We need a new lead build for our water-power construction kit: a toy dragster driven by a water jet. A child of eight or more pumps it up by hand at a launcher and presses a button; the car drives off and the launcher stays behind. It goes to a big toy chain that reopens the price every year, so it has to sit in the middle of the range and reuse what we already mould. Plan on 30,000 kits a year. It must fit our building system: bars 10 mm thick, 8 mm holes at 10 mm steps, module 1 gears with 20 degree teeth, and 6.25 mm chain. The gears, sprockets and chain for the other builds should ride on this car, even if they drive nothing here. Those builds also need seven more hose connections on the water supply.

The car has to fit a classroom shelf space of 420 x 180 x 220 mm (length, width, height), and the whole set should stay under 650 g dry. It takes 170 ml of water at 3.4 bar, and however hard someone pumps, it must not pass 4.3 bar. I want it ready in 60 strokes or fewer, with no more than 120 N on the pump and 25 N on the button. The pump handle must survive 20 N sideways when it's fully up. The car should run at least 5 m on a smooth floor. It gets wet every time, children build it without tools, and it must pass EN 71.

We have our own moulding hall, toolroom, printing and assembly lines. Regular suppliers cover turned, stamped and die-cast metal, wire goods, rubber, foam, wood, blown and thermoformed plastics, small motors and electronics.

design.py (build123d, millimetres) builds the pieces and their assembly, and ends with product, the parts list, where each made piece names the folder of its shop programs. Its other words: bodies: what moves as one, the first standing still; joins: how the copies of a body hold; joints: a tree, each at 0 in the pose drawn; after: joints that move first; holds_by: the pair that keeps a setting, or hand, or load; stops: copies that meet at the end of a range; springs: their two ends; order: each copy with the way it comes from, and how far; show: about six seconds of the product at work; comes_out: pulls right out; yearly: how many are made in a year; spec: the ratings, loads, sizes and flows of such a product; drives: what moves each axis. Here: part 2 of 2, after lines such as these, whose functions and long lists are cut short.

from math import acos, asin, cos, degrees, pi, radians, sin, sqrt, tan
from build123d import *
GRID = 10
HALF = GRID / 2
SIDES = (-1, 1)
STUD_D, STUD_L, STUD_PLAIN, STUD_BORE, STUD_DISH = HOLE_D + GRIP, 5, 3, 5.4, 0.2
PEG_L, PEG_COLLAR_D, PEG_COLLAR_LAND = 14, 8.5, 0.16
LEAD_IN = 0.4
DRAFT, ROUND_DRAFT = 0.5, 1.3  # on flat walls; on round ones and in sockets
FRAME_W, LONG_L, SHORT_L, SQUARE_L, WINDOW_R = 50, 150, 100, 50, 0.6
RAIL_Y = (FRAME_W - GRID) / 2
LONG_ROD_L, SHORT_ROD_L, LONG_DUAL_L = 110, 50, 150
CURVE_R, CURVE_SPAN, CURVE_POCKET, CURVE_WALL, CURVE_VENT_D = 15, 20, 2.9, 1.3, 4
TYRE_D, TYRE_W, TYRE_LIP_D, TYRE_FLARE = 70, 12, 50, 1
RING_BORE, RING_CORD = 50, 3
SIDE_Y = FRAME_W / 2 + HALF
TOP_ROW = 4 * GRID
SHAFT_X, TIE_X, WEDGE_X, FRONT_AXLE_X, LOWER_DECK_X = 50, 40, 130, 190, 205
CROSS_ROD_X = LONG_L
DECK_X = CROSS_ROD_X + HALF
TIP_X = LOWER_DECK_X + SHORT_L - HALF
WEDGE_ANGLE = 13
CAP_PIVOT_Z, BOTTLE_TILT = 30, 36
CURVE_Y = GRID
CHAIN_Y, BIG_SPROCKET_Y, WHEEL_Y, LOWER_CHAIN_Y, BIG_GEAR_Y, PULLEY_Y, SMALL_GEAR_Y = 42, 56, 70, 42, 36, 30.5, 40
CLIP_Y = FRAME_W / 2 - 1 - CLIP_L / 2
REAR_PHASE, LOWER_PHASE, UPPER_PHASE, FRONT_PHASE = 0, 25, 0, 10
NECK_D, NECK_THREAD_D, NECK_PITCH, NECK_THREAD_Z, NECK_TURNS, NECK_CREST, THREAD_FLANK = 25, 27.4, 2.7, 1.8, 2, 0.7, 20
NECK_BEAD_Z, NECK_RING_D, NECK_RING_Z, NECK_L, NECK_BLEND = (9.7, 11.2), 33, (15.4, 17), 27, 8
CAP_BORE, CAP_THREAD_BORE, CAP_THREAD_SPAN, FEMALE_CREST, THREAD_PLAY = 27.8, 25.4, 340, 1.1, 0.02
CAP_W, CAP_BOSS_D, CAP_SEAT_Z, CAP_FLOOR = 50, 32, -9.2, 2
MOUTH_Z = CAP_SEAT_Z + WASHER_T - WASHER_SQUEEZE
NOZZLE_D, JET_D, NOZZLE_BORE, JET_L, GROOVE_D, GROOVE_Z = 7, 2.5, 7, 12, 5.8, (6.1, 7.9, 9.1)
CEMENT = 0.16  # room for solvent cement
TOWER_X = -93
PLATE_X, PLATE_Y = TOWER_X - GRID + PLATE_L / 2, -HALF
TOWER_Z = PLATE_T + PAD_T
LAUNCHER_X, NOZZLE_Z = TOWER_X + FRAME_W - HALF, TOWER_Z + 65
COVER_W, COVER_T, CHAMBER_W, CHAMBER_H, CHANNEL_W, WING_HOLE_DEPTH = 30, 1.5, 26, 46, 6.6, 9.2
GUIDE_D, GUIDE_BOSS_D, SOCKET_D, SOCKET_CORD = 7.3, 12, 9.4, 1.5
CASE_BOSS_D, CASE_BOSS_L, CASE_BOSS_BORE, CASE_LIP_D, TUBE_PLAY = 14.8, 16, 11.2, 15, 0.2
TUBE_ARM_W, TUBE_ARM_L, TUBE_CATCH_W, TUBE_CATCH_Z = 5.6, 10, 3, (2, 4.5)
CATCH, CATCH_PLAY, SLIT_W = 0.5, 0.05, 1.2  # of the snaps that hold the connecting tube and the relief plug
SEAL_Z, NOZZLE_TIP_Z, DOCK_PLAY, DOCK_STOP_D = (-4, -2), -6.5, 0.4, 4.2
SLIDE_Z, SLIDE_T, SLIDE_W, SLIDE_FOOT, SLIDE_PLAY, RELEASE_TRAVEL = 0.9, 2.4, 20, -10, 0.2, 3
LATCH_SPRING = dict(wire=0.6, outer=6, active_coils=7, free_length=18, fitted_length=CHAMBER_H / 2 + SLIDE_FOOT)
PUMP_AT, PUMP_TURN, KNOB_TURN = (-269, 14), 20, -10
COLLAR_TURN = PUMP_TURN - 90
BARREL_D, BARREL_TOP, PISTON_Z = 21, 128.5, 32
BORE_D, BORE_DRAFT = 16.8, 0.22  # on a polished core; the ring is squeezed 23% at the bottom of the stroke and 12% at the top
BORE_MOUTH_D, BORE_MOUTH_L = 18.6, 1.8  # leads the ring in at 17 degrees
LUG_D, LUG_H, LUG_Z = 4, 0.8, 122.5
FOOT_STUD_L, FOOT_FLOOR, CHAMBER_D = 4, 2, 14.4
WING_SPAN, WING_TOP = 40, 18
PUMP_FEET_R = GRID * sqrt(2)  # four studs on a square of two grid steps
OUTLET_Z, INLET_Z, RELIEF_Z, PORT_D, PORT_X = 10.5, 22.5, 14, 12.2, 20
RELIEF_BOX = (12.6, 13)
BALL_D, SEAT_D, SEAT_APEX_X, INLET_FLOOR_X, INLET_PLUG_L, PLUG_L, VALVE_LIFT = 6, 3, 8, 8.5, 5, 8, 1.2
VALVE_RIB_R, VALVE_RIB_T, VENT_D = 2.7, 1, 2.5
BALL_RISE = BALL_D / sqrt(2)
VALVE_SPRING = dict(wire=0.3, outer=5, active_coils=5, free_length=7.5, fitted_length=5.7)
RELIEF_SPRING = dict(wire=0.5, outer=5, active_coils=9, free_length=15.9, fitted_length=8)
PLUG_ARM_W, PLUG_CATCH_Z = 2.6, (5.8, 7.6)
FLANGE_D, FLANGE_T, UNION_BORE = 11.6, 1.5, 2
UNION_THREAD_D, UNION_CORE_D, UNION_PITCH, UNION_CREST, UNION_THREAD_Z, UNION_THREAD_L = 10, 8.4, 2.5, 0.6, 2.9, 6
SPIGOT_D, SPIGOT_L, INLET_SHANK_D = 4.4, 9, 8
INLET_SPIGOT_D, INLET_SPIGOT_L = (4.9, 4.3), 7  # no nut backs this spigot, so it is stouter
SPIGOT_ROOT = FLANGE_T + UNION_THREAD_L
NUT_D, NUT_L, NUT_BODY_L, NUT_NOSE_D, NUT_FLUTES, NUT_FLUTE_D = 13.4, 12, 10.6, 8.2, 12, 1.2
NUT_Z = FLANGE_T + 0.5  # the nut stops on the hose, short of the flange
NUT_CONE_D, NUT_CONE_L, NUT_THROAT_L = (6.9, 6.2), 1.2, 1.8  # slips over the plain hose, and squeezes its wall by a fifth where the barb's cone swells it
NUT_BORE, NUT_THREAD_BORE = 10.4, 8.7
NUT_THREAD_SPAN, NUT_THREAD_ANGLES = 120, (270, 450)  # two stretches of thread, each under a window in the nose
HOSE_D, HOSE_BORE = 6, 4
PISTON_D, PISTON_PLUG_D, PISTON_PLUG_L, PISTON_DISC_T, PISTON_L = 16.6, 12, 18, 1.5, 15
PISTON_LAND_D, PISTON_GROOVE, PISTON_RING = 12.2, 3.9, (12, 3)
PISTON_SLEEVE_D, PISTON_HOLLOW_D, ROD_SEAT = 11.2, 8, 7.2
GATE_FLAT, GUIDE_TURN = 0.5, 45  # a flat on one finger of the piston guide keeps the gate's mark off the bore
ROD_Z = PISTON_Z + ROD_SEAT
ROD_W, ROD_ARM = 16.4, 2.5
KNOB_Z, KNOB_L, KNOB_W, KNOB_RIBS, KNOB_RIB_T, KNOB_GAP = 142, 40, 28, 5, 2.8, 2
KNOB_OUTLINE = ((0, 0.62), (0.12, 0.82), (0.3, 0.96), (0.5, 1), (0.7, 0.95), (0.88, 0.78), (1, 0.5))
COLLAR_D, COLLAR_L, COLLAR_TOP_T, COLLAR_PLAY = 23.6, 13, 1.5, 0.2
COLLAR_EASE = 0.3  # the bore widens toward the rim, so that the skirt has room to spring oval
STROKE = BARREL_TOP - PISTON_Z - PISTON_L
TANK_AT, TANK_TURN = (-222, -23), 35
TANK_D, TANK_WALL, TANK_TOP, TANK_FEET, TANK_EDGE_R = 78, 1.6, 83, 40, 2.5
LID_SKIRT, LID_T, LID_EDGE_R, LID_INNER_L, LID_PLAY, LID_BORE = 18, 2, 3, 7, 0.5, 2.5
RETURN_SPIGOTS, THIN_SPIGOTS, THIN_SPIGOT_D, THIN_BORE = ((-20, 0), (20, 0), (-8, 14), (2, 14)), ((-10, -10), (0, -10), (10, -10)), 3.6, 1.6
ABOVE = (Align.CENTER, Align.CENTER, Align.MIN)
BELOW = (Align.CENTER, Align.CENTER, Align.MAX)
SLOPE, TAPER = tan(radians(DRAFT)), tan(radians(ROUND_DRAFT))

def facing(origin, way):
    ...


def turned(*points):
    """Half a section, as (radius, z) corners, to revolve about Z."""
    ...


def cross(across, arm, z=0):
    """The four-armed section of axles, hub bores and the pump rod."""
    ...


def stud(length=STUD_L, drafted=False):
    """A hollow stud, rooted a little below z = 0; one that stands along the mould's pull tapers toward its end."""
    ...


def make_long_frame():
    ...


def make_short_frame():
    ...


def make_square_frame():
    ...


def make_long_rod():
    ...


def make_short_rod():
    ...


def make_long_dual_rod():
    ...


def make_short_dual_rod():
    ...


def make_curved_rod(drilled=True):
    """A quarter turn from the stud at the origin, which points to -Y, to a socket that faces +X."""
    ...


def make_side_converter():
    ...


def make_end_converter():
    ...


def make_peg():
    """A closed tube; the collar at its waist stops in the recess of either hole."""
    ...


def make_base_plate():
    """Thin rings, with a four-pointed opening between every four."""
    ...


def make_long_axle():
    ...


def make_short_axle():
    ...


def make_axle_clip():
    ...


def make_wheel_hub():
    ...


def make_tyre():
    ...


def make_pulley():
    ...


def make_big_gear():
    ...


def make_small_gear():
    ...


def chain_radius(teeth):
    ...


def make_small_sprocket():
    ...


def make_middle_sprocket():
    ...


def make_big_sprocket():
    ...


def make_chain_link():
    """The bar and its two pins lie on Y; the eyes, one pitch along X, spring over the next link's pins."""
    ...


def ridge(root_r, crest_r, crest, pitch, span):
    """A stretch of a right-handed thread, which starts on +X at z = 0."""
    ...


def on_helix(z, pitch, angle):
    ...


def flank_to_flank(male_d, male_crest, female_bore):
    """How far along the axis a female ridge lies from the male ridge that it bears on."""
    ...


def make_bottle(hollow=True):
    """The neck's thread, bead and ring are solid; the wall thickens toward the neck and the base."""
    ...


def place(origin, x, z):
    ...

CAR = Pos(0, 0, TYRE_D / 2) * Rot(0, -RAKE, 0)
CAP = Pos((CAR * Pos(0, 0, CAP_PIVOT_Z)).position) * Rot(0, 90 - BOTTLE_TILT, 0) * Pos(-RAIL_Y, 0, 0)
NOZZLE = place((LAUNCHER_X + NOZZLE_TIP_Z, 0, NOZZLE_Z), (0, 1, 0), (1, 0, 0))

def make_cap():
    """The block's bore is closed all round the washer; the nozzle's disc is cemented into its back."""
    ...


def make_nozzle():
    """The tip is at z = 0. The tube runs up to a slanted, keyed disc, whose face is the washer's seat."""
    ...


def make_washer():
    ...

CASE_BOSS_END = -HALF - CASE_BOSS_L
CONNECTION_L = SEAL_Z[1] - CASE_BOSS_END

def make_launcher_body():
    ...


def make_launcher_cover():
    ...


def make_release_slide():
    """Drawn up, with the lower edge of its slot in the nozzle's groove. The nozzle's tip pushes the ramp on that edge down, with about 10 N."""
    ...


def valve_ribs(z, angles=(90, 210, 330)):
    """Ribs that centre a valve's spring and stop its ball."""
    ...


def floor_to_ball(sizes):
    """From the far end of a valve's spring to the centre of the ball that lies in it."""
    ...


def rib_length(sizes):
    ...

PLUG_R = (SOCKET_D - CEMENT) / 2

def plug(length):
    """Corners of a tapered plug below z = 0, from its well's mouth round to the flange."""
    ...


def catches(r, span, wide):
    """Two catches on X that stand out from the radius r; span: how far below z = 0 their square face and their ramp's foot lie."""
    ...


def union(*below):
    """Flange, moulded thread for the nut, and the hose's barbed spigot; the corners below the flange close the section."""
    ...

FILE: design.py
def make_connecting_tube():
    """Its mouth holds the socket's ring, so that its own fit need not seal. The nozzle's tip comes home on a step, where its groove lies in line with the slide."""
    end, r = -CONNECTION_L, (CASE_BOSS_BORE - TUBE_PLAY) / 2
    gland, step = end + SEAL_Z[1] - SEAL_Z[0], end + SEAL_Z[1] - NOZZLE_TIP_Z + DOCK_PLAY
    with BuildPart() as part:
        add(union((DOCK_STOP_D / 2, step), (GUIDE_D / 2, step), (GUIDE_D / 2, gland), (SOCKET_D / 2, gland), (SOCKET_D / 2, end + LEAD_IN), (SOCKET_D / 2 + 0.15, end),
                  (r - 0.15, end), (r, end + LEAD_IN), (r + CONNECTION_L * SLOPE, 0)))
        add(catches(CASE_BOSS_BORE / 2 + CONNECTION_L * SLOPE, TUBE_CATCH_Z, TUBE_CATCH_W))
    return part.part


def make_outlet_union():
    with BuildPart() as part:
        add(union((GUIDE_D / 2 - PLUG_L * TAPER, 0), *plug(PLUG_L)))
        extrude(valve_ribs(0), amount=-rib_length(VALVE_SPRING), taper=DRAFT)
    return part.part


INLET_BALL_X = INLET_FLOOR_X + floor_to_ball(VALVE_SPRING)
OUTLET_BALL_X = SEAT_APEX_X + BALL_RISE
RELIEF_X = OUTLET_BALL_X + floor_to_ball(RELIEF_SPRING)


def make_inlet_union():
    """The inlet ball's seat, with a plain spigot for the suction hose."""
    apex, tip = INLET_BALL_X + BALL_RISE - PORT_X, SPIGOT_ROOT + INLET_SPIGOT_L
    with BuildPart() as part:
        revolve(turned(*plug(INLET_PLUG_L), (FLANGE_D / 2, 0), (FLANGE_D / 2, FLANGE_T), (INLET_SHANK_D / 2, FLANGE_T), (INLET_SHANK_D / 2 - 0.2, SPIGOT_ROOT),
                       (INLET_SPIGOT_D[0] / 2, SPIGOT_ROOT), (INLET_SPIGOT_D[1] / 2, tip), (UNION_BORE / 2, tip), (SEAT_D / 2, apex - SEAT_D / 2), (GUIDE_D / 2, apex - GUIDE_D / 2)), Axis.Z)
    return part.part


def make_relief_plug():
    """Two arms snap into windows in the foot, and hold the spring at its length; pressed in, they let the valve be rinsed."""
    with BuildPart() as part:
        revolve(turned(*plug(PLUG_L), (FLANGE_D / 2, 0), (FLANGE_D / 2, FLANGE_T), (VENT_D / 2, FLANGE_T), (VENT_D / 2, 0), (GUIDE_D / 2 - PLUG_L * TAPER, 0)), Axis.Z)
        with BuildSketch(Plane.XY.offset(-PLUG_L)):
            with GridLocations(0, PLUG_ARM_W + SLIT_W, 1, 2):
                Rectangle(2 * FLANGE_D, SLIT_W)
        extrude(amount=PLUG_L, taper=DRAFT, mode=Mode.SUBTRACT)
        with BuildSketch(Plane.XY.offset(FLANGE_T)):
            with GridLocations(2 * PLUG_R + FLANGE_D - 0.2, 0, 2, 1):
                Rectangle(FLANGE_D, PLUG_ARM_W + SLIT_W)
        extrude(amount=-FLANGE_T - PLUG_CATCH_Z[0], taper=DRAFT, mode=Mode.SUBTRACT)
        add(catches(SOCKET_D / 2, PLUG_CATCH_Z, PLUG_ARM_W - 0.4))
        extrude(valve_ribs(0, (90, 270)), amount=-rib_length(RELIEF_SPRING), taper=DRAFT)
    return part.part


NUT_THREAD_Z = UNION_THREAD_Z - NUT_Z - flank_to_flank(UNION_THREAD_D, UNION_CREST, NUT_THREAD_BORE)


def nut_window(angle, spare=0.0):
    """The way of the blade that forms the upper flank of a stretch of the nut's thread."""
    floor, top = on_helix(NUT_THREAD_Z, UNION_PITCH, angle).position.Z, NUT_L + 1
    inner, outer, lean = NUT_THREAD_BORE / 2 - 0.03, NUT_BORE / 2 + 0.1 + spare, (top - floor) * 1.5 * SLOPE
    with BuildPart() as room:
        revolve(Rot(0, 0, angle - NUT_THREAD_SPAN / 2 - 1) * turned((inner, floor), (outer, floor), (outer + lean, top), (inner - lean, top)), Axis.Z, NUT_THREAD_SPAN + 2)
    return room.part


def make_hose_nut():
    r, bore, nose, (wide, narrow) = NUT_D / 2, NUT_BORE / 2, NUT_NOSE_D / 2, NUT_CONE_D
    throat = NUT_L - NUT_THROAT_L
    with BuildPart() as part:
        revolve(turned((bore + 0.3, 0), (r + 0.1, 0), (r - 0.1, NUT_BODY_L - 0.8), (r - 0.7, NUT_BODY_L), (nose, NUT_BODY_L), (nose - 0.05, NUT_L), (narrow / 2, NUT_L),
                       (narrow / 2, throat), (wide / 2, throat - NUT_CONE_L), (bore - 0.15, throat - NUT_CONE_L), (bore, 0.3)), Axis.Z)
        add([nut_window(angle) for angle in NUT_THREAD_ANGLES], mode=Mode.SUBTRACT)
        with Locations(*[on_helix(NUT_THREAD_Z, UNION_PITCH, angle - NUT_THREAD_SPAN / 2) for angle in NUT_THREAD_ANGLES]):
            add(ridge(bore + 0.3, NUT_THREAD_BORE / 2, FEMALE_CREST, UNION_PITCH, NUT_THREAD_SPAN))
        with Locations((0, 0, FLANGE_T)):
            with PolarLocations(r + 0.2, NUT_FLUTES, 180 / NUT_FLUTES):
                Cone(NUT_FLUTE_D / 2 - 0.1, NUT_FLUTE_D / 2 + 0.1, NUT_L, align=ABOVE, mode=Mode.SUBTRACT)
    return part.part


def barrel_bore():
    """The room of the chamber, the piston's stop, the unbroken bore and its lead-in."""
    floor, mouth = FOOT_STUD_L + FOOT_FLOOR, BARREL_TOP - BORE_MOUTH_L
    with BuildPart() as room:
        revolve(turned((0, floor), (CHAMBER_D / 2 - 0.4, floor), (CHAMBER_D / 2, PISTON_Z), (BORE_D / 2, PISTON_Z),
                       (BORE_D / 2 + (mouth - PISTON_Z) * tan(radians(BORE_DRAFT)), mouth), (BORE_MOUTH_D / 2, BARREL_TOP), (0, BARREL_TOP)), Axis.Z)
    return room.part


def valve_seat(mouth):
    """The room of a ball's seat and its plug's socket, from the barrel's axis out to the mouth."""
    with BuildPart() as room:
        revolve(turned((0, 0), (SEAT_D / 2, 0), (SEAT_D / 2, SEAT_APEX_X + SEAT_D / 2), (GUIDE_D / 2, SEAT_APEX_X + GUIDE_D / 2), (GUIDE_D / 2, mouth - PLUG_L),
                       (SOCKET_D / 2, mouth - PLUG_L), (SOCKET_D / 2 + PLUG_L * TAPER, mouth), (0, mouth)), Axis.Z)
    return room.part


RELIEF_WINDOW_X = (PLUG_CATCH_Z[0] - CATCH_PLAY - RELIEF_X, PLUG_L - RELIEF_X - 0.1)


def make_barrel():
    """Barrel and foot are one moulding, with two ramped lugs for the collar."""
    r, wing_floor = BARREL_D / 2, WING_TOP - FOOT_FLOOR
    outlet, inlet, relief = facing((0, 0, OUTLET_Z), (1, 0, 0)), facing((0, 0, INLET_Z), (1, 0, 0)), facing((0, 0, RELIEF_Z), (-1, 0, 0))
    with BuildPart() as well:
        revolve(turned((0, 0), (SEAT_D / 2, 0), (SEAT_D / 2, INLET_FLOOR_X), (GUIDE_D / 2 - 0.15, INLET_FLOOR_X), (GUIDE_D / 2, PORT_X - INLET_PLUG_L),
                       (SOCKET_D / 2, PORT_X - INLET_PLUG_L), (SOCKET_D / 2 + INLET_PLUG_L * TAPER, PORT_X), (0, PORT_X)), Axis.Z)
        extrude(valve_ribs(INLET_FLOOR_X), amount=rib_length(VALVE_SPRING), taper=DRAFT, mode=Mode.SUBTRACT)
    with BuildPart() as lugs:
        with Locations(facing((0, 0, LUG_Z), (0, 1, 0))):
            Cylinder(LUG_D / 2, BARREL_D + 2 * LUG_H + 1)
        revolve(turned((0, LUG_Z - LUG_D), (r + LUG_H, LUG_Z - LUG_D), (r + LUG_H, LUG_Z - LEAD_IN), (r + 0.1, LUG_Z + LUG_D / 2), (0, LUG_Z + LUG_D)), Axis.Z, mode=Mode.INTERSECT)
    with BuildPart() as part:
        revolve(turned((0, FOOT_STUD_L - 0.6), (r, FOOT_STUD_L + 0.2), (r, BARREL_TOP - LEAD_IN), (r - 0.2, BARREL_TOP), (0, BARREL_TOP)), Axis.Z)
        add(lugs.part)
        with BuildSketch(Plane.YZ):
            with Locations((0, FOOT_STUD_L)):
                Rectangle(WING_SPAN, WING_TOP - FOOT_STUD_L, align=(Align.CENTER, Align.MIN))
        extrude(amount=HALF, both=True, taper=DRAFT)
        with Locations(outlet, inlet):
            Cone(PORT_D / 2 + PORT_X * TAPER, PORT_D / 2, PORT_X, align=ABOVE)
        with BuildSketch(Plane.YZ):
            with Locations((0, RELIEF_Z)):
                Rectangle(*RELIEF_BOX)
        extrude(amount=-RELIEF_X, taper=DRAFT)
        with Locations((0, 0, FOOT_STUD_L)):
            with PolarLocations(PUMP_FEET_R, 2):
                Cylinder(STUD_D / 2 + 0.2, OUTLET_Z - FOOT_STUD_L, align=ABOVE)
        with Locations(facing((0, 0, FOOT_STUD_L), (0, 0, -1))):
            with PolarLocations(PUMP_FEET_R, 4):
                add(stud(FOOT_STUD_L))
        add(barrel_bore(), mode=Mode.SUBTRACT)
        with Locations(*[(0, side * PUMP_FEET_R, FOOT_STUD_L - STUD_DISH) for side in SIDES]):
            Cone(STUD_BORE / 2, STUD_BORE / 2 - 0.3, wing_floor - FOOT_STUD_L, align=ABOVE, mode=Mode.SUBTRACT)
        for port, room in ((outlet, valve_seat(PORT_X)), (relief, valve_seat(RELIEF_X)), (inlet, well.part)):
            with Locations(port):
                add(room, mode=Mode.SUBTRACT)
        with Locations((sum(RELIEF_WINDOW_X) / 2, 0, RELIEF_Z)):
            Box(RELIEF_WINDOW_X[1] - RELIEF_WINDOW_X[0], 2 * RELIEF_BOX[0], PLUG_ARM_W + 0.2, mode=Mode.SUBTRACT)
    return part.part


def make_collar():
    """It springs oval over the barrel's lugs, and can be prised off to grease or change the ring."""
    r, bore, top = COLLAR_D / 2, (BARREL_D + COLLAR_PLAY) / 2, BARREL_TOP + COLLAR_TOP_T
    rim = top - COLLAR_L
    with BuildPart() as part:
        revolve(turned((0, top), (r - 0.5, top), (r - 0.1, top - 0.5), (r + 0.05, rim), (bore + 0.4, rim), (bore + COLLAR_EASE, rim + 0.8), (bore, BARREL_TOP), (0, BARREL_TOP)), Axis.Z)
        with BuildSketch(Plane.XY.offset(BARREL_TOP)):
            add(cross(ROD_W + 0.4, ROD_ARM + 0.6), rotation=KNOB_TURN - COLLAR_TURN)
        extrude(amount=COLLAR_TOP_T, mode=Mode.SUBTRACT)
        with Locations(facing((0, 0, LUG_Z), (1, 0, 0))):
            Cylinder((LUG_D + COLLAR_PLAY) / 2, COLLAR_D + 1, mode=Mode.SUBTRACT)
    return part.part


KNOB_H = KNOB_RIBS * KNOB_RIB_T + (KNOB_RIBS - 1) * KNOB_GAP


def make_plunger():
    """Cruciform rod and ribbed oval knob, drafted both ways from the XZ plane. The rod keeps its whole section into the piston: 20 N across the raised knob gives 19 MPa."""
    with BuildPart() as rod_blank:
        with BuildSketch(Plane.XY.offset(ROD_Z)):
            Rectangle(ROD_W + 1, ROD_ARM)
            Polygon((ROD_ARM / 2 + 0.1, 0), (ROD_ARM / 2 - 0.05, ROD_W / 2 + 0.5), (0.05 - ROD_ARM / 2, ROD_W / 2 + 0.5), (-ROD_ARM / 2 - 0.1, 0),
                    (0.05 - ROD_ARM / 2, -ROD_W / 2 - 0.5), (ROD_ARM / 2 - 0.05, -ROD_W / 2 - 0.5), align=None)
        extrude(amount=KNOB_Z + 2 - ROD_Z)
        revolve(turned((0, ROD_Z), (ROD_W / 2 - LEAD_IN, ROD_Z + 0.08), (ROD_W / 2, ROD_Z + LEAD_IN), (ROD_W / 2, KNOB_Z + 2), (0, KNOB_Z + 2)), Axis.Z, mode=Mode.INTERSECT)
    with BuildPart() as part:
        for rise, size in KNOB_OUTLINE:
            with BuildSketch(Plane.XY.offset(KNOB_Z + rise * KNOB_H)):
                Ellipse(size * KNOB_L / 2, size * KNOB_W / 2)
        loft()
        reach, web = KNOB_W / 2 + 1, ROD_ARM / 2
        with BuildSketch(Plane.YZ):
            for side in (-1, 1):
                for k in range(1, KNOB_RIBS):
                    z = KNOB_Z + k * (KNOB_RIB_T + KNOB_GAP) - KNOB_GAP / 2
                    Polygon(*[(side * web, z - KNOB_GAP * 0.4), (side * reach, z - KNOB_GAP * 0.55), (side * reach, z + KNOB_GAP * 0.55), (side * web, z + KNOB_GAP * 0.4)][::side], align=None)
            Polygon((-reach, KNOB_Z + KNOB_H - 0.6), (0, KNOB_Z + KNOB_H - 0.1), (reach, KNOB_Z + KNOB_H - 0.6), (reach, KNOB_Z + KNOB_H + 1), (-reach, KNOB_Z + KNOB_H + 1), align=None)
            Polygon((-reach, KNOB_Z - 1), (reach, KNOB_Z - 1), (reach, KNOB_Z + 0.4), (0, KNOB_Z + 0.1), (-reach, KNOB_Z + 0.4), align=None)
        extrude(amount=KNOB_L, both=True, mode=Mode.SUBTRACT)
        add(rod_blank.part)
    return part.part


def rod_slots():
    """The room of the rod's four arms in the piston and its guide."""
    with BuildPart() as room:
        for turn in (0, 90):
            with BuildSketch(Plane.XY.offset(PISTON_L)):
                Rectangle(PISTON_D + 2, ROD_ARM + CEMENT + 0.1, rotation=turn)
            extrude(amount=ROD_SEAT - PISTON_L, taper=DRAFT)
    return room.part


GROOVE_TOP = PISTON_DISC_T + PISTON_GROOVE
SLEEVE_EASE = (PISTON_L - GROOVE_TOP) * 2 * SLOPE


def make_piston():
    """The plug below the disc fills the foot's dead room. The disc's underside is at z = 0."""
    nose, hollow, land, sleeve = PISTON_PLUG_D / 2, PISTON_HOLLOW_D / 2, PISTON_LAND_D / 2, PISTON_SLEEVE_D / 2
    with BuildPart() as part:
        revolve(turned((0, -PISTON_PLUG_L), (nose - 1, -PISTON_PLUG_L), (nose - 0.4, 0.6 - PISTON_PLUG_L), (nose, 0), (PISTON_D / 2, 0), (PISTON_D / 2, PISTON_DISC_T), (land, PISTON_DISC_T),
                       (land - PISTON_GROOVE * SLOPE, GROOVE_TOP), (sleeve, GROOVE_TOP), (sleeve - SLEEVE_EASE, PISTON_L), (hollow, PISTON_L),
                       (hollow - (PISTON_L + PISTON_PLUG_L - 2) * 2 * SLOPE, 2 - PISTON_PLUG_L), (0, 2 - PISTON_PLUG_L)), Axis.Z)
        add(rod_slots(), mode=Mode.SUBTRACT)
    return part.part


def make_piston_guide():
    """It closes the ring's groove, so that no mould line crosses the sealing land. Its four fingers meet the collar while the rod's end is still in the barrel."""
    r, bore = PISTON_D / 2, (PISTON_SLEEVE_D + CEMENT) / 2
    with BuildPart() as part:
        revolve(turned((bore, GROOVE_TOP), (r, GROOVE_TOP), (r - SLEEVE_EASE / 2, PISTON_L), (bore - SLEEVE_EASE, PISTON_L)), Axis.Z)
        with Locations(Rot(0, 0, -GUIDE_TURN)):
            add(rod_slots(), mode=Mode.SUBTRACT)
        split(bisect_by=facing((r - GATE_FLAT, 0, GROOVE_TOP), (1, 0, SLOPE)), keep=Keep.BOTTOM)
    return part.part


def make_reservoir():
    r, bottom = TANK_D / 2, FOOT_STUD_L
    lean = (TANK_TOP - bottom) * 2.1 * SLOPE
    with BuildPart() as part:
        with BuildSketch(Plane.XZ) as section:
            with BuildLine():
                Polyline((0, bottom), (r - lean, bottom), (r, TANK_TOP), (r - TANK_WALL, TANK_TOP), (r - lean - TANK_WALL, bottom + TANK_WALL), (0, bottom + TANK_WALL), close=True)
            make_face()
            fillet(section.vertices().group_by(Axis.Y)[0].sort_by(Axis.X)[-1], TANK_EDGE_R)
            fillet(section.vertices().filter_by_position(Axis.Y, bottom + TANK_WALL - 0.01, bottom + TANK_WALL + 0.01).sort_by(Axis.X)[-1], TANK_EDGE_R - TANK_WALL)
        revolve(axis=Axis.Z)
        with Locations(Plane(origin=(0, 0, bottom), x_dir=(1, 0, 0), z_dir=(0, 0, -1))):
            with GridLocations(TANK_FEET, TANK_FEET, 2, 2):
                add(stud(FOOT_STUD_L, drafted=True))
    return part.part


LID_TOP = TANK_TOP + LID_T


def make_lid():
    bore, bottom, ease = (TANK_D + LID_PLAY) / 2, LID_TOP - LID_SKIRT, SPIGOT_L * TAPER / 2
    with BuildPart() as part:
        with BuildSketch(Plane.XZ) as section:
            with BuildLine():
                Polyline((0, LID_TOP), (bore + TANK_WALL, LID_TOP), (bore + TANK_WALL + 0.25, bottom), (bore + 0.25, bottom), (bore, TANK_TOP - 3), (bore, TANK_TOP), (0, TANK_TOP), close=True)
            make_face()
            fillet(section.vertices().group_by(Axis.Y)[-1].sort_by(Axis.X)[-1], LID_EDGE_R)
        revolve(axis=Axis.Z)
        for spots, outside, inside in ((((0, 0), *RETURN_SPIGOTS), SPIGOT_D, LID_BORE), (THIN_SPIGOTS, THIN_SPIGOT_D, THIN_BORE)):
            with Locations(*[(x, y, LID_TOP) for x, y in spots]):
                Cone(outside / 2 + ease, outside / 2 - ease, SPIGOT_L, align=ABOVE)
            with Locations(*[(x, y, TANK_TOP) for x, y in spots]):
                Cone(outside / 2 - ease, outside / 2 + ease, LID_INNER_L, align=BELOW)
            with Locations(*[(x, y, LID_TOP - LID_T / 2) for x, y in spots]):
                Cone(inside / 2 - 2 * ease, inside / 2, SPIGOT_L + LID_T / 2, align=ABOVE, mode=Mode.SUBTRACT)
                Cone(inside / 2, inside / 2 - 2 * ease, LID_INNER_L + LID_T / 2, align=BELOW, mode=Mode.SUBTRACT)
    return part.part


def spring(sizes):
    with BuildPart() as part:
        with BuildSketch():
            Circle(sizes["outer"] / 2)
            Circle(sizes["outer"] / 2 - sizes["wire"], mode=Mode.SUBTRACT)
        extrude(amount=sizes["fitted_length"])
    return part.part


def make_latch_spring():
    return spring(LATCH_SPRING)


def make_valve_spring():
    return spring(VALVE_SPRING)


def make_relief_spring():
    return spring(RELIEF_SPRING)


def make_ball():
    with BuildPart() as part:
        Sphere(BALL_D / 2)
    return part.part


def o_ring(bore, cord):
    with BuildPart() as part:
        Torus((bore + cord) / 2, cord / 2)
    return part.part


def hose(start, points, end=None):
    """Tube from one spigot's root, through the points, to another's; each end runs straight over its spigot."""
    straight = [SPIGOT_L * k / 3 for k in range(5)]
    way = [start.offset(s).origin for s in straight] + [Vector(p) for p in points] + [end.offset(s).origin for s in straight[::-1] if end]
    with BuildLine() as path:
        Spline(*way, tangents=(start.z_dir, (way[-1] - way[-2]).normalized()), tangent_scalars=(1, 1))
    skins = [Face.sweep(Edge.make_circle(d / 2, start), path.edge()) for d in (HOSE_D, HOSE_BORE)]
    rims = [[Wire(edge) for edge in skin.edges().filter_by(lambda e: e.is_closed).sort_by_distance(start.origin)] for skin in skins]
    with BuildPart() as part:
        add(Solid(Shell([*skins, *[Face(outer, [inner]) for outer, inner in zip(*rims)]])))
    return part.part


PUMP = Pos(*PUMP_AT) * Rot(0, 0, PUMP_TURN)
TANK = Pos(*TANK_AT)
LAUNCHER = place((LAUNCHER_X, 0, NOZZLE_Z), (0, 1, 0), (1, 0, 0))
OUTLET = PUMP * place((0, 0, OUTLET_Z), (0, 1, 0), (1, 0, 0))
INLET = PUMP * place((0, 0, INLET_Z), (0, 1, 0), (1, 0, 0))
RELIEF = PUMP * place((0, 0, RELIEF_Z), (0, -1, 0), (-1, 0, 0))
CONNECTION = LAUNCHER * Pos(0, 0, CASE_BOSS_END) * Rot(180, 0, 0)
SUCTION_WAY = ((-214, -21, 117), (-177, -33, 134), (-137, -44, 131), (-114, -36, 111), (-114, -12, 84), (-127, 21, 58), (-144, 52, 27), (-172, 65, 16), (-204, 54, 17), (-220, 36, 22))
PRESSURE_WAY = ((-209, 39, 12), (-193, 50, 19), (-168, 54, 34), (-146, 35, 48), (-129, 10, 56), (-102, 0, 68))
PICKUP_WAY = ((-220, -23, 45), (-220, -22, 24), (-229, -24, 11), (-243, -26, 13))


def make_suction_hose():
    return hose(facing((*TANK_AT, LID_TOP + 1), (0, 0, 1)), SUCTION_WAY, Plane(INLET * Pos(0, 0, PORT_X + SPIGOT_ROOT)))


def make_pressure_hose():
    return hose(Plane(OUTLET * Pos(0, 0, PORT_X + SPIGOT_ROOT)), PRESSURE_WAY, Plane(CONNECTION * Pos(0, 0, SPIGOT_ROOT)))


def make_pickup_tube():
    """Its end is cut on a slant, so that it can't suck itself shut."""
    end = Vector(PICKUP_WAY[-1])
    way = (end - Vector(PICKUP_WAY[-2])).normalized()
    with BuildPart() as part:
        add(hose(facing((*TANK_AT, TANK_TOP - 1), (0, 0, -1)), PICKUP_WAY))
        with Locations(facing(end - way * (HOSE_D / 2 + 1), way - Vector(0, 0, 0.7))):
            Box(3 * HOSE_D, 3 * HOSE_D, 2 * HOSE_D, align=ABOVE, mode=Mode.SUBTRACT)
    return part.part


# Where the pieces sit
ACROSS = Rot(90, 0, 0)
WEDGE = CAR * Pos(WEDGE_X, 0, TOP_ROW) * Rot(0, WEDGE_ANGLE, 0)
NOSE_ROD_X = HALF + SQUARE_L + SHORT_L + HALF
SPOILER = CAP * Pos(-CAP_W / 2 - CURVE_SPAN, 0, CURVE_SPAN + HALF)
REAR_AXLE = CAR * ACROSS * Rot(0, 0, REAR_PHASE)
LOWER_SHAFT = CAR * Pos(SHAFT_X, 0, 0) * ACROSS * Rot(0, 0, LOWER_PHASE)
UPPER_SHAFT = CAR * Pos(SHAFT_X, 0, TOP_ROW) * ACROSS * Rot(0, 0, UPPER_PHASE)
FRONT_AXLE = CAR * Pos(FRONT_AXLE_X, 0, -GRID) * ACROSS * Rot(0, 0, FRONT_PHASE)
TOWER_TOP = TOWER_Z + LONG_L
PISTON = Pos(*PUMP_AT, PISTON_Z) * Rot(0, 0, KNOB_TURN)
COLLAR = Pos(*PUMP_AT) * Rot(0, 0, COLLAR_TURN)


def both_ends(shaft, y):
    """The near and the far place on a shaft, each with its Z outward."""
    return [shaft * Pos(0, 0, y), shaft * Rot(0, 180, 0) * Pos(0, 0, y)]


def chain_ring(hub, teeth):
    return [hub * Rot(0, 0, 360 * k / teeth) * Pos(chain_radius(teeth), 0, 0) * Rot(0, 0, 180 / teeth) * place((0, 0, 0), (0, 1, 0), (1, 0, 0)) for k in range(teeth)]


PEGS = [
    *[Pos(LAUNCHER_X, side * FRAME_W / 2, NOZZLE_Z + RAIL_Y) * ACROSS for side in SIDES],
    *[Pos(LAUNCHER_X, side * FRAME_W / 2, NOZZLE_Z - RAIL_Y) * ACROSS for side in SIDES],
    Pos(TOWER_X + HALF, FRAME_W / 2, TOWER_TOP - HALF) * ACROSS * Rot(0, 0, 180),
    *[CAR * Pos(0, side * FRAME_W / 2, CAP_PIVOT_Z) * ACROSS for side in SIDES],
    *[CAR * Pos(0, side * FRAME_W / 2, CAP_PIVOT_Z - GRID) * ACROSS for side in SIDES],
    CAR * Pos(TIE_X, -FRAME_W / 2, TOP_ROW) * ACROSS,
    *[WEDGE * Pos(0, side * FRAME_W / 2, 0) * ACROSS for side in SIDES],
    *[WEDGE * Pos(NOSE_ROD_X + PEG_L / 2, side * RAIL_Y, 0) * Rot(0, 90, 0) for side in SIDES],  # these stop on the frame's studs
    *[CAR * Pos(x, side * RAIL_Y, -HALF) for x in (LOWER_DECK_X + HALF, DECK_X + SHORT_L - HALF) for side in SIDES],
    *[SPOILER * Pos(0, side * CURVE_Y, -HALF) for side in SIDES],
]
CLIPS = [spot * Rot(0, 0, 90) for shaft in (REAR_AXLE, LOWER_SHAFT) for spot in both_ends(shaft, CLIP_Y)]
LINKS = [spot for shaft, y, teeth in ((REAR_AXLE, CHAIN_Y, 20), (LOWER_SHAFT, LOWER_CHAIN_Y, 10)) for hub in both_ends(shaft, y) for spot in chain_ring(hub, teeth)]

if __name__ == "__main__":
    long_frame, short_frame, short_dual_rod, curved_rod = make_long_frame(), make_short_frame(), make_short_dual_rod(), make_curved_rod()
    side_converter, end_converter, peg, link = make_side_converter(), make_end_converter(), make_peg(), make_chain_link()
    long_axle, short_axle, clip = make_long_axle(), make_short_axle(), make_axle_clip()
    hub, tyre, pulley, ring = make_wheel_hub(), make_tyre(), make_pulley(), o_ring(RING_BORE, RING_CORD)
    big_gear, small_gear = make_big_gear(), make_small_gear()
    small_sprocket, middle_sprocket, big_sprocket = make_small_sprocket(), make_middle_sprocket(), make_big_sprocket()
    ball, valve_spring, nut = make_ball(), make_valve_spring(), make_hose_nut()
    assembly = Compound(children=[
        Pos(PLATE_X, PLATE_Y, 0) * make_base_plate(),  # Base plate
        *[place((TOWER_X + FRAME_W / 2, side * SIDE_Y, TOWER_TOP), (0, 0, -1), (0, side, 0)) * long_frame for side in SIDES],  # Long frame
        *[CAR * place((-HALF, side * SIDE_Y, RAIL_Y), (1, 0, 0), (0, 1, 0)) * long_frame for side in SIDES],  # Long frame
        place((TOWER_X + HALF, FRAME_W / 2, TOWER_TOP - HALF), (0, -1, 0), (1, 0, 0)) * short_dual_rod,  # Short dual rod
        CAR * place((TIE_X, -FRAME_W / 2, TOP_ROW), (0, 1, 0), (1, 0, 0)) * short_dual_rod,  # Short dual rod
        CAR * place((CROSS_ROD_X, -LONG_ROD_L / 2, 0), (0, 1, 0), (-1, 0, 0)) * make_long_rod(),  # Long rod
        CAR * place((DECK_X + SHORT_L, 0, 0), (-1, 0, 0), (0, 0, -1)) * short_frame,  # Short frame
        CAR * place((LOWER_DECK_X, 0, -GRID), (1, 0, 0), (0, 0, -1)) * short_frame,  # Short frame
        WEDGE * place((HALF + SQUARE_L, 0, 0), (1, 0, 0), (0, 0, -1)) * short_frame,  # Short frame
        WEDGE * place((HALF, 0, 0), (1, 0, 0), (0, 0, -1)) * make_square_frame(),  # Square frame
        WEDGE * place((NOSE_ROD_X, -SHORT_ROD_L / 2, 0), (0, 1, 0), (-1, 0, 0)) * make_short_rod(),  # Short rod
        *[WEDGE * Pos(0, side * RAIL_Y, 0) * side_converter for side in SIDES],  # Side converter
        *[CAR * place((TIP_X, side * SIDE_Y, -GRID), (0, -side, 0), (0, 0, -1)) * end_converter for side in SIDES],  # End converter
        *[CAR * place((FRONT_AXLE_X, side * RAIL_Y, -HALF), (-1, 0, 0), (0, -1, 0)) * curved_rod for side in SIDES],  # Curved rod
        *[CAP * place((-CAP_W / 2, side * CURVE_Y, 0), (0, 0, 1), (0, -1, 0)) * curved_rod for side in SIDES],  # Curved rod
        SPOILER * place((0, LONG_DUAL_L / 2, 0), (0, -1, 0), (0, 0, -1)) * make_long_dual_rod(),  # Long dual rod
        *[spot * peg for spot in PEGS],  # Peg
        CAP * make_cap(),  # Cap
        CAP * Pos(0, 0, CAP_SEAT_Z) * make_washer(),  # Washer

        CAP * Pos(0, 0, MOUTH_Z) * make_bottle(),  # Bottle
        NOZZLE * make_nozzle(),  # Nozzle
        *[shaft * long_axle for shaft in (REAR_AXLE, LOWER_SHAFT)],  # Long axle
        *[shaft * short_axle for shaft in (UPPER_SHAFT, FRONT_AXLE)],  # Short axle
        *[spot * clip for spot in CLIPS],  # Axle clip
        *[spot * middle_sprocket for spot in both_ends(REAR_AXLE, CHAIN_Y)],  # Middle sprocket
        *[spot * big_sprocket for spot in both_ends(REAR_AXLE, BIG_SPROCKET_Y)],  # Big sprocket
        *[spot * small_sprocket for spot in both_ends(LOWER_SHAFT, LOWER_CHAIN_Y)],  # Small sprocket
        *[spot * link for spot in LINKS],  # Chain link
        *[spot * hub for spot in both_ends(REAR_AXLE, WHEEL_Y)],  # Wheel hub
        *[spot * tyre for spot in both_ends(REAR_AXLE, WHEEL_Y)],  # Tyre
        *[spot * big_gear for spot in both_ends(UPPER_SHAFT, BIG_GEAR_Y)],  # Big gear
        *[spot * pulley for spot in both_ends(FRONT_AXLE, PULLEY_Y)],  # Pulley
        *[spot * ring for spot in both_ends(FRONT_AXLE, PULLEY_Y)],  # Pulley ring
        *[spot * small_gear for spot in both_ends(FRONT_AXLE, SMALL_GEAR_Y)],  # Small gear
        LAUNCHER * make_launcher_body(),  # Launcher body
        LAUNCHER * make_launcher_cover(),  # Launcher cover
        LAUNCHER * Pos(0, 0, SLIDE_Z) * make_release_slide(),  # Release slide
        LAUNCHER * Pos(0, -CHAMBER_H / 2, SLIDE_Z) * Rot(-90, 0, 0) * make_latch_spring(),  # Latch spring
        LAUNCHER * Pos(0, 0, sum(SEAL_Z) / 2) * o_ring(NOZZLE_D, SOCKET_CORD),  # Socket seal
        CONNECTION * make_connecting_tube(),  # Connecting tube
        *[spot * Pos(0, 0, NUT_Z) * nut for spot in (OUTLET * Pos(0, 0, PORT_X), CONNECTION)],  # Hose nut
        PUMP * make_barrel(),  # Barrel
        OUTLET * Pos(0, 0, PORT_X) * make_outlet_union(),  # Outlet union
        INLET * Pos(0, 0, PORT_X) * make_inlet_union(),  # Inlet union
        RELIEF * Pos(0, 0, RELIEF_X) * make_relief_plug(),  # Relief plug
        *[port * Pos(0, 0, x) * ball for port, x in ((INLET, INLET_BALL_X), (OUTLET, OUTLET_BALL_X), (RELIEF, OUTLET_BALL_X))],  # Valve ball
        INLET * Pos(0, 0, INLET_FLOOR_X) * valve_spring,  # Valve spring
        OUTLET * Pos(0, 0, PORT_X - VALVE_SPRING["fitted_length"]) * valve_spring,  # Valve spring
        RELIEF * Pos(0, 0, RELIEF_X - RELIEF_SPRING["fitted_length"]) * make_relief_spring(),  # Relief spring
        COLLAR * make_collar(),  # Collar
        Pos(*PUMP_AT) * Rot(0, 0, KNOB_TURN) * make_plunger(),  # Plunger
        PISTON * make_piston(),  # Piston
        PISTON * Rot(0, 0, GUIDE_TURN) * make_piston_guide(),  # Piston guide
        PISTON * Pos(0, 0, PISTON_DISC_T + PISTON_GROOVE / 2) * o_ring(*PISTON_RING),  # Piston ring
        TANK * Rot(0, 0, TANK_TURN) * make_reservoir(),  # Reservoir
        TANK * make_lid(),  # Lid
        make_pickup_tube(),  # Pickup tube
        make_suction_hose(),  # Suction hose
        make_pressure_hose(),  # Pressure hose
    ])

WHITE, BLUE, YELLOW, RED, BLACK = "#f2f1ea plastic", "#1f6fe0 plastic", "#fbd22f plastic", "#e3231e plastic", "#1d1d20 plastic"
SKY, ROYAL, GREY, GREEN, TEAL, MILKY = "#2aa9e6 plastic", "#2457e6 plastic", "#8a8f9c plastic", "clear #22b85c plastic", "clear #0bb388 plastic", "#e3e4ee plastic"
ACETAL = "acetal (POM)"


def made(name, material, finish, **more):
    return {name: {"folder": name.lower().replace(" ", "_"), "material": material, "finish": finish, **more}}


def tube(length, grams, material="TPE", grade=""):
    return {"bought": f"{material} tube 6 x 4, {grade}{length} long", "material": material, "finish": MILKY, "grams": grams, "tube": HOSE_D, "flexible": True}


pieces = {
    **made("Base plate", "ABS", GREY), **made("Long frame", "ABS", WHITE), **made("Short frame", "ABS", BLUE), **made("Square frame", "ABS", WHITE),
    **made("Long rod", "ABS", WHITE), **made("Short rod", "ABS", WHITE), **made("Long dual rod", "ABS", YELLOW), **made("Short dual rod", "ABS", WHITE),
    **made("Curved rod", "ABS", WHITE), **made("Side converter", "ABS", WHITE), **made("End converter", "ABS", WHITE), **made("Peg", ACETAL, RED),
    **made("Long axle", ACETAL, BLACK), **made("Short axle", ACETAL, BLACK), **made("Axle clip", ACETAL, BLACK, flexible=True),
    **made("Wheel hub", "ABS", SKY), **made("Tyre", "TPE", "#26272c rubber"), **made("Pulley", "ABS", SKY),
    **made("Big gear", ACETAL, ROYAL), **made("Small gear", ACETAL, RED), **made("Chain link", ACETAL, BLACK),
    **made("Small sprocket", ACETAL, YELLOW), **made("Middle sprocket", ACETAL, YELLOW), **made("Big sprocket", ACETAL, YELLOW),
    **made("Bottle", "PET", GREEN),
    **made("Cap", "ABS", YELLOW), **made("Nozzle", "PC-ABS", YELLOW),
    **made("Washer", "rubber EPDM", "black rubber"),
    **made("Launcher body", "ABS", WHITE), **made("Launcher cover", "ABS", WHITE), **made("Release slide", "ABS", WHITE),
    **made("Connecting tube", ACETAL, YELLOW), **made("Outlet union", "ABS", YELLOW), **made("Inlet union", "ABS", YELLOW), **made("Hose nut", "ABS", YELLOW),
    **made("Barrel", "ABS", TEAL), **made("Relief plug", "ABS", TEAL), **made("Collar", "ABS", YELLOW),
    **made("Plunger", "ABS", YELLOW), **made("Piston", "ABS", YELLOW), **made("Piston guide", "ABS", YELLOW),
    **made("Reservoir", "ABS", TEAL), **made("Lid", "ABS", TEAL),
    **made("Latch spring", "stainless steel 304", "stainless steel"), **made("Valve spring", "stainless steel 304", "stainless steel"), **made("Relief spring", "stainless steel 304", "stainless steel"),
    "Valve ball": {"bought": "stainless ball 6, AISI 316", "material": "stainless steel 316", "finish": "stainless steel", "grams": 0.9},
    "Pulley ring": {"bought": "O-ring 48 x 3 NBR, stretched to 50", "material": "rubber NBR", "finish": "black rubber", "grams": 1.4},
    # A soft ring, laid in with silicone grease, so that the bottle's pressure alone pushes the nozzle out of it
    "Socket seal": {"bought": "O-ring 7 x 1.5 EPDM, 40 Shore A", "material": "rubber EPDM", "finish": "black rubber", "grams": 0.05},
    "Piston ring": {"bought": "ORING 12x3"},
    "Pickup tube": tube(95, 1.5), "Suction hose": tube(400, 6), "Pressure hose": tube(210, 4, "TPU", "95 Shore A, 8 bar working, 24 bar burst, "),
}


def copies(name, first, last=None):
    return [f"{name}-{k}" for k in range(first, (last or first) + 1)]


def both(name):
    return copies(name, 1, 2)


def put(names, way=None, travel=30, **more):
    step = {"put": [names] if isinstance(names, str) else names, **more}
    return step | {"from": list(way), "travel": travel} if way else step


def axis_of(spot):
    return Plane(spot).z_dir


def hinge(name, shaft):
    return {"name": name, "type": "hinge", "on": "car", "moves": name, "at": list(shaft.position), "axis": [0, 1, 0]}


def valve(name, port, x, way):
    return {"name": name, "type": "slide", "on": "launcher", "moves": name, "at": list((port * Pos(0, 0, x)).position), "axis": list(axis_of(port) * way), "range": [0, VALVE_LIFT]}


def valve_spring_between(copy, body, port, fixed, moving):
    return {"copy": copy, "from": ["launcher", list((port * Pos(0, 0, fixed)).position)], "to": [body, list((port * Pos(0, 0, moving)).position)]}


def rolled(distance, diameter):
    return round(degrees(2 * distance / diameter))


FORE, AFT, NEAR, FAR, UP, DOWN = Vector(1, 0, 0), Vector(-1, 0, 0), Vector(0, -1, 0), Vector(0, 1, 0), Vector(0, 0, 1), Vector(0, 0, -1)
CAR_FORE, CAR_UP, WEDGE_FORE, WEDGE_UP, BOTTLE_WAY, CAP_UP = Plane(CAR).x_dir, axis_of(CAR), Plane(WEDGE).x_dir, axis_of(WEDGE), axis_of(CAP), -Plane(CAP).x_dir
RUN = 220
RINGS = [("Middle sprocket-1", copies("Chain link", 1, 20)), ("Middle sprocket-2", copies("Chain link", 21, 40)),
         ("Small sprocket-1", copies("Chain link", 41, 50)), ("Small sprocket-2", copies("Chain link", 51, 60))]
ON_SHAFT = {"Long axle-1": both("Axle clip") + both("Middle sprocket") + both("Big sprocket") + both("Wheel hub"),
            "Long axle-2": copies("Axle clip", 3, 4) + both("Small sprocket"),
            "Short axle-1": both("Big gear"),
            "Short axle-2": both("Pulley") + both("Small gear")}
PEGGED = [("Long frame-1", "Launcher body-1"), ("Long frame-2", "Launcher body-1"), ("Long frame-1", "Launcher body-1"), ("Long frame-2", "Launcher body-1"),
          ("Long frame-2", "Short dual rod-1"), ("Long frame-3", "Cap-1"), ("Long frame-4", "Cap-1"), ("Long frame-3",), ("Long frame-4",), ("Long frame-3", "Short dual rod-2"),
          ("Long frame-3", "Side converter-1"), ("Long frame-4", "Side converter-2"), ("Short rod-1",), ("Short rod-1",), *[("Short frame-1", "Short frame-2")] * 4,
          ("Curved rod-3", "Long dual rod-1"), ("Curved rod-4", "Long dual rod-1")]
STUDDED = [("Long frame-1", "Base plate-1"), ("Long frame-2", "Base plate-1"), ("Short dual rod-1", "Long frame-1"), ("Short dual rod-2", "Long frame-4"),
           ("Long frame-3", "Long rod-1"), ("Long frame-4", "Long rod-1"), ("Short frame-1", "Long rod-1"), ("Square frame-1", "Short frame-3"), ("Short frame-3", "Short rod-1"),
           *[(copy, "Square frame-1") for copy in both("Side converter")], *[(copy, "Short frame-2") for copy in both("End converter")],
           *[(copy, "Short frame-1") for copy in both("Curved rod")], *[(copy, "Cap-1") for copy in copies("Curved rod", 3, 4)]]
PUSHED_ON = [("Tyre-1", "Wheel hub-1"), ("Tyre-2", "Wheel hub-2"), ("Pickup tube-1", "Lid-1"), ("Suction hose-1", "Lid-1"), ("Suction hose-1", "Inlet union-1"),
             ("Pressure hose-1", "Outlet union-1"), ("Pressure hose-1", "Connecting tube-1")]
CEMENTED = [("Nozzle-1", "Cap-1"), ("Outlet union-1", "Barrel-1"), ("Inlet union-1", "Barrel-1"), ("Piston guide-1", "Piston-1"), ("Plunger-1", "Piston-1"), ("Plunger-1", "Piston guide-1")]
SNAPPED = [("Connecting tube-1", "Launcher body-1"), ("Relief plug-1", "Barrel-1"), ("Collar-1", "Barrel-1")]
SPRING_FOOT = LAUNCHER * Pos(0, -CHAMBER_H / 2, SLIDE_Z)
WORKING_BAR, HIGHEST_BAR = 3.4, 4.3  # the highest is the brief's limit; the relief valve opens at 4.0 bar at the latest
PUMP_NEWTONS, KNOB_SIDE_NEWTONS = round(HIGHEST_BAR / 10 * pi * BORE_D**2 / 4), 20
PUMP_ROOM = [*PUMP_AT, OUTLET_Z]

# No electrics: the hand on the pump is the only supply, and the jet the only drive.
# One hand holds the barrel. A stroke moves 18.8 ml. Nine strokes put 170 ml of water into the 370 ml bottle, and forty more bring its air to 3.4 bar, at 75 N on the knob.
product = {
    "name": "Water-jet dragster with launcher and hand pump",
    "yearly": 30000,
    "pieces": pieces,
    "drives": [],
    "bodies": {
        "launcher": ["Base plate-1"],  # tower, pump and reservoir stand loose on the floor, linked only by their hoses
        # The wedge can turn on its pegs; in use it lies on the deck
        "car": [*copies("Long frame", 3, 4), "Short dual rod-2", "Long rod-1", *copies("Short frame", 1, 3), "Square frame-1", "Short rod-1", *both("Side converter"), *both("End converter"),
                *copies("Curved rod", 1, 4), "Long dual rod-1", *copies("Peg", 6, 20), "Cap-1", "Washer-1", "Bottle-1", "Nozzle-1"],
        "rear axle": ["Long axle-1", *ON_SHAFT["Long axle-1"], *both("Tyre"), *copies("Chain link", 1, 40)],
        "lower shaft": ["Long axle-2", *ON_SHAFT["Long axle-2"], *copies("Chain link", 41, 60)],
        "upper shaft": ["Short axle-1", *ON_SHAFT["Short axle-1"]],
        "front axle": ["Short axle-2", *ON_SHAFT["Short axle-2"], *both("Pulley ring")],
        "release": ["Release slide-1"],
        "plunger": ["Plunger-1", "Piston-1", "Piston guide-1", "Piston ring-1"],
        "inlet valve": ["Valve ball-1"], "outlet valve": ["Valve ball-2"], "relief valve": ["Valve ball-3"],
    },
    "joins": [
        *[[f"Peg-{k + 1}", piece, "press"] for k, held in enumerate(PEGGED) for piece in held],
        *[[*pair, "press"] for pair in STUDDED + PUSHED_ON],
        *[[piece, shaft, "clamp" if piece.startswith("Axle clip") else "press"] for shaft, carried in ON_SHAFT.items() for piece in carried],
        *[[link, links[k - 1], "snap"] for _, links in RINGS for k, link in enumerate(links)],
        *[[*pair, "snap"] for pair in SNAPPED],
        *[[*pair, "glue"] for pair in CEMENTED],
        ["Launcher cover-1", "Launcher body-1", "weld"],  # ultrasonic; the ridge that melts isn't drawn
        ["Lid-1", "Reservoir-1", "rests"],
    ],
    "joints": [
        {"name": "pump", "type": "slide", "on": "launcher", "moves": "plunger", "at": list(PISTON.position), "axis": [0, 0, 1], "range": [0, STROKE], "holds_by": ["Piston ring-1", "Barrel-1"]},
        valve("inlet valve", INLET, INLET_BALL_X, -1), valve("outlet valve", OUTLET, OUTLET_BALL_X, 1), valve("relief valve", RELIEF, OUTLET_BALL_X, 1),
        {"name": "release", "type": "slide", "on": "launcher", "moves": "release", "at": list(SPRING_FOOT.position), "axis": [0, 0, -1], "range": [0, RELEASE_TRAVEL]},
        {"name": "run", "type": "slide", "on": "launcher", "moves": "car", "at": list(LAUNCHER.position), "axis": [1, 0, 0], "range": [-DOCK_PLAY, RUN], "comes_out": True,
         "after": {"release": RELEASE_TRAVEL}, "holds_by": ["Release slide-1", "Nozzle-1"]},
        hinge("rear axle", REAR_AXLE), hinge("front axle", FRONT_AXLE), hinge("lower shaft", LOWER_SHAFT), hinge("upper shaft", UPPER_SHAFT),
    ],
    "stops": [
        {"joint": "pump", "at": 0, "between": ["Piston-1", "Barrel-1"]}, {"joint": "pump", "at": STROKE, "between": ["Piston guide-1", "Collar-1"]},
        {"joint": "run", "at": -DOCK_PLAY, "between": ["Nozzle-1", "Connecting tube-1"]},
        *[{"joint": "release", "at": at, "between": ["Release slide-1", "Launcher body-1"]} for at in (0, RELEASE_TRAVEL)],
        *[{"joint": name, "at": at, "between": [ball, piece]} for name, ball, seat, ribs in (("inlet valve", "Valve ball-1", "Inlet union-1", "Barrel-1"),
          ("outlet valve", "Valve ball-2", "Barrel-1", "Outlet union-1"), ("relief valve", "Valve ball-3", "Barrel-1", "Relief plug-1")) for at, piece in ((0, seat), (VALVE_LIFT, ribs))],
    ],
    "springs": [
        {"copy": "Latch spring-1", "from": ["launcher", list(SPRING_FOOT.position)], "to": ["release", list((SPRING_FOOT * Pos(0, LATCH_SPRING["fitted_length"], 0)).position)]},
        valve_spring_between("Valve spring-1", "inlet valve", INLET, INLET_FLOOR_X, INLET_FLOOR_X + VALVE_SPRING["fitted_length"]),
        valve_spring_between("Valve spring-2", "outlet valve", OUTLET, PORT_X, PORT_X - VALVE_SPRING["fitted_length"]),
        valve_spring_between("Relief spring-1", "relief valve", RELIEF, RELIEF_X, RELIEF_X - RELIEF_SPRING["fitted_length"]),
    ],
    "order": [
        put("Base plate-1"),
        {"group": "socket", "steps": [put("Connecting tube-1"), put("Socket seal-1", FORE)]},
        {"group": "latch", "steps": [put("Launcher body-1"), put("Release slide-1", FORE), put("Latch spring-1", FORE), put("Launcher cover-1", FORE), put("@socket", AFT)]},
        {"group": "tower", "steps": [put("@latch"), put(["Peg-1", "Peg-3"], NEAR), put(["Peg-2", "Peg-4"], FAR), put("Long frame-2", FAR), put("Peg-5", NEAR), put("Short dual rod-1", NEAR, 70), put("Long frame-1", NEAR)]},
        put("@tower", UP),
        {"group": "piston", "steps": [put("Piston-1"), put("Piston ring-1", UP), put("Piston guide-1", UP)]},
        {"group": "handle", "steps": [put("Plunger-1"), put("Collar-1", DOWN, 110), put("@piston", DOWN)]},
        {"group": "hand pump", "steps": [
            put("Barrel-1"), *[put(piece, axis_of(INLET)) for piece in ("Valve spring-1", "Valve ball-1", "Inlet union-1")],
            *[put(piece, axis_of(OUTLET)) for piece in ("Valve ball-2", "Valve spring-2", "Outlet union-1")],
            *[put(piece, axis_of(RELIEF)) for piece in ("Valve ball-3", "Relief spring-1", "Relief plug-1")],
            put("@handle", UP, 130)]},
        {"group": "tank", "steps": [put("Lid-1"), put("Pickup tube-1", DOWN), put("Reservoir-1", DOWN, 100)]},
        put("Pressure hose-1", AFT, 12), put("Hose nut-2", along="Pressure hose-1"), put("Hose nut-1", along="Pressure hose-1"),
        put("@hand pump", -axis_of(OUTLET), aside={"Hose nut-1": list(axis_of(OUTLET) * UNION_THREAD_L)}),
        put("Suction hose-1", axis_of(INLET), 12), put("@tank", DOWN),  # the soft hoses are bent to their spigots, and the nuts screwed home last
        {"group": "jet", "steps": [put("Cap-1"), put("Nozzle-1", -BOTTLE_WAY), put("Washer-1", BOTTLE_WAY), put("Bottle-1", BOTTLE_WAY, 15, lead=NECK_PITCH, at=list(CAP.position)),
                                   put(copies("Curved rod", 3, 4), CAP_UP), put(copies("Peg", 19, 20), BOTTLE_WAY), put("Long dual rod-1", BOTTLE_WAY, 15)]},
        {"group": "wedge", "steps": [put("Square frame-1"), put("Short frame-3", WEDGE_FORE), put("Short rod-1", WEDGE_FORE), put(copies("Peg", 13, 14), WEDGE_FORE)]},
        {"group": "deck", "steps": [put("Short frame-2"), put(both("End converter"), CAR_UP), put(copies("Peg", 15, 18), CAR_UP), put("Short frame-1", CAR_UP), put(both("Curved rod"), -CAR_UP), put("Long rod-1", -CAR_FORE)]},
        {"group": "near wheel", "steps": [put("Wheel hub-1"), put("Tyre-1", NEAR)]},
        {"group": "far wheel", "steps": [put("Wheel hub-2"), put("Tyre-2", FAR)]},
        {"group": "near side", "steps": [put("Long frame-3"), put(["Peg-8", "Peg-11"], FAR), put("Side converter-1", FAR)]},
        {"group": "dragster", "steps": [
            put("Long frame-4"), put(["Peg-7", "Peg-9", "Peg-12"], NEAR), put(["Short dual rod-2", "Side converter-2"], NEAR), put("@jet", NEAR, 120),
            put(["Peg-6", "Peg-10"], NEAR), put("@near side", NEAR), put("@deck", CAR_FORE), put("@wedge", WEDGE_UP),
            put(both("Long axle") + both("Short axle"), NEAR, 160),
            *[put(clip, -Plane(spot).x_dir, 12) for clip, spot in zip(copies("Axle clip", 1, 4), CLIPS)],
            *[put([f"{name}-{k + 1}" for name in ("Middle sprocket", "Small sprocket", "Big gear", "Pulley")], way, 50) for k, way in enumerate((NEAR, FAR))],
            *[put(link, axis_of(spot), 6) for link, spot in zip(copies("Chain link", 1, len(LINKS)), LINKS)],
            *[put([f"{name}-{k + 1}" for name in ("Big sprocket", "Pulley ring", "Small gear")], way, 40) for k, way in enumerate((NEAR, FAR))],
            put("@near wheel", NEAR), put("@far wheel", FAR)]},
        put("@dragster", FORE, 60, aside={"Release slide-1": [0, 0, -RELEASE_TRAVEL]}),  # the nozzle pushes the slide aside, and clicks in
    ],
    "show": [
        *[step for _ in range(2) for step in ({"move": {"pump": STROKE, "inlet valve": VALVE_LIFT, "outlet valve": 0}, "seconds": 0.8},
                                              {"move": {"pump": 0, "inlet valve": 0, "outlet valve": VALVE_LIFT}, "seconds": 0.8})],
        {"move": {"release": RELEASE_TRAVEL, "outlet valve": 0}, "seconds": 0.5},
        {"move": {"run": RUN, "rear axle": rolled(RUN, TYRE_D), "front axle": rolled(RUN, RING_BORE + 2 * RING_CORD)}, "seconds": 2},
        {"move": {"release": 0}, "seconds": 0.3},
    ],
    "spec": {
        "grams": 530,
        "size": [600, 156, 190],
        "work": [{"drive": "pump", "by": "hand", "out": "pump", "travel": STROKE, "newtons": PUMP_NEWTONS}, {"drive": "release", "by": "finger", "out": "release", "travel": RELEASE_TRAVEL}],
        "loads": [{"on": "Plunger-1", "newtons": PUMP_NEWTONS, "way": [0, 0, -1]}, {"on": "Plunger-1", "newtons": KNOB_SIDE_NEWTONS, "way": [1, 0, 0], "at": [*PUMP_AT, KNOB_Z + KNOB_H / 2]},
                  *[{"in": copy, "bar": HIGHEST_BAR} for copy in ("Bottle-1", "Barrel-1", "Pressure hose-1")]],
        "flows": [{"of": "water", "bar": 0, "in": list(PICKUP_WAY[-2]), "out": PUMP_ROOM, "open": {"inlet valve": VALVE_LIFT, "pump": STROKE}, "shut": {"inlet valve": 0, "pump": STROKE}, "bore": UNION_BORE},
                  {"of": "water", "bar": WORKING_BAR, "in": PUMP_ROOM, "out": list((CAP * Pos(0, 0, NECK_L)).position), "open": {"outlet valve": VALVE_LIFT}, "shut": {"outlet valve": 0}, "bore": UNION_BORE}],
    },
}
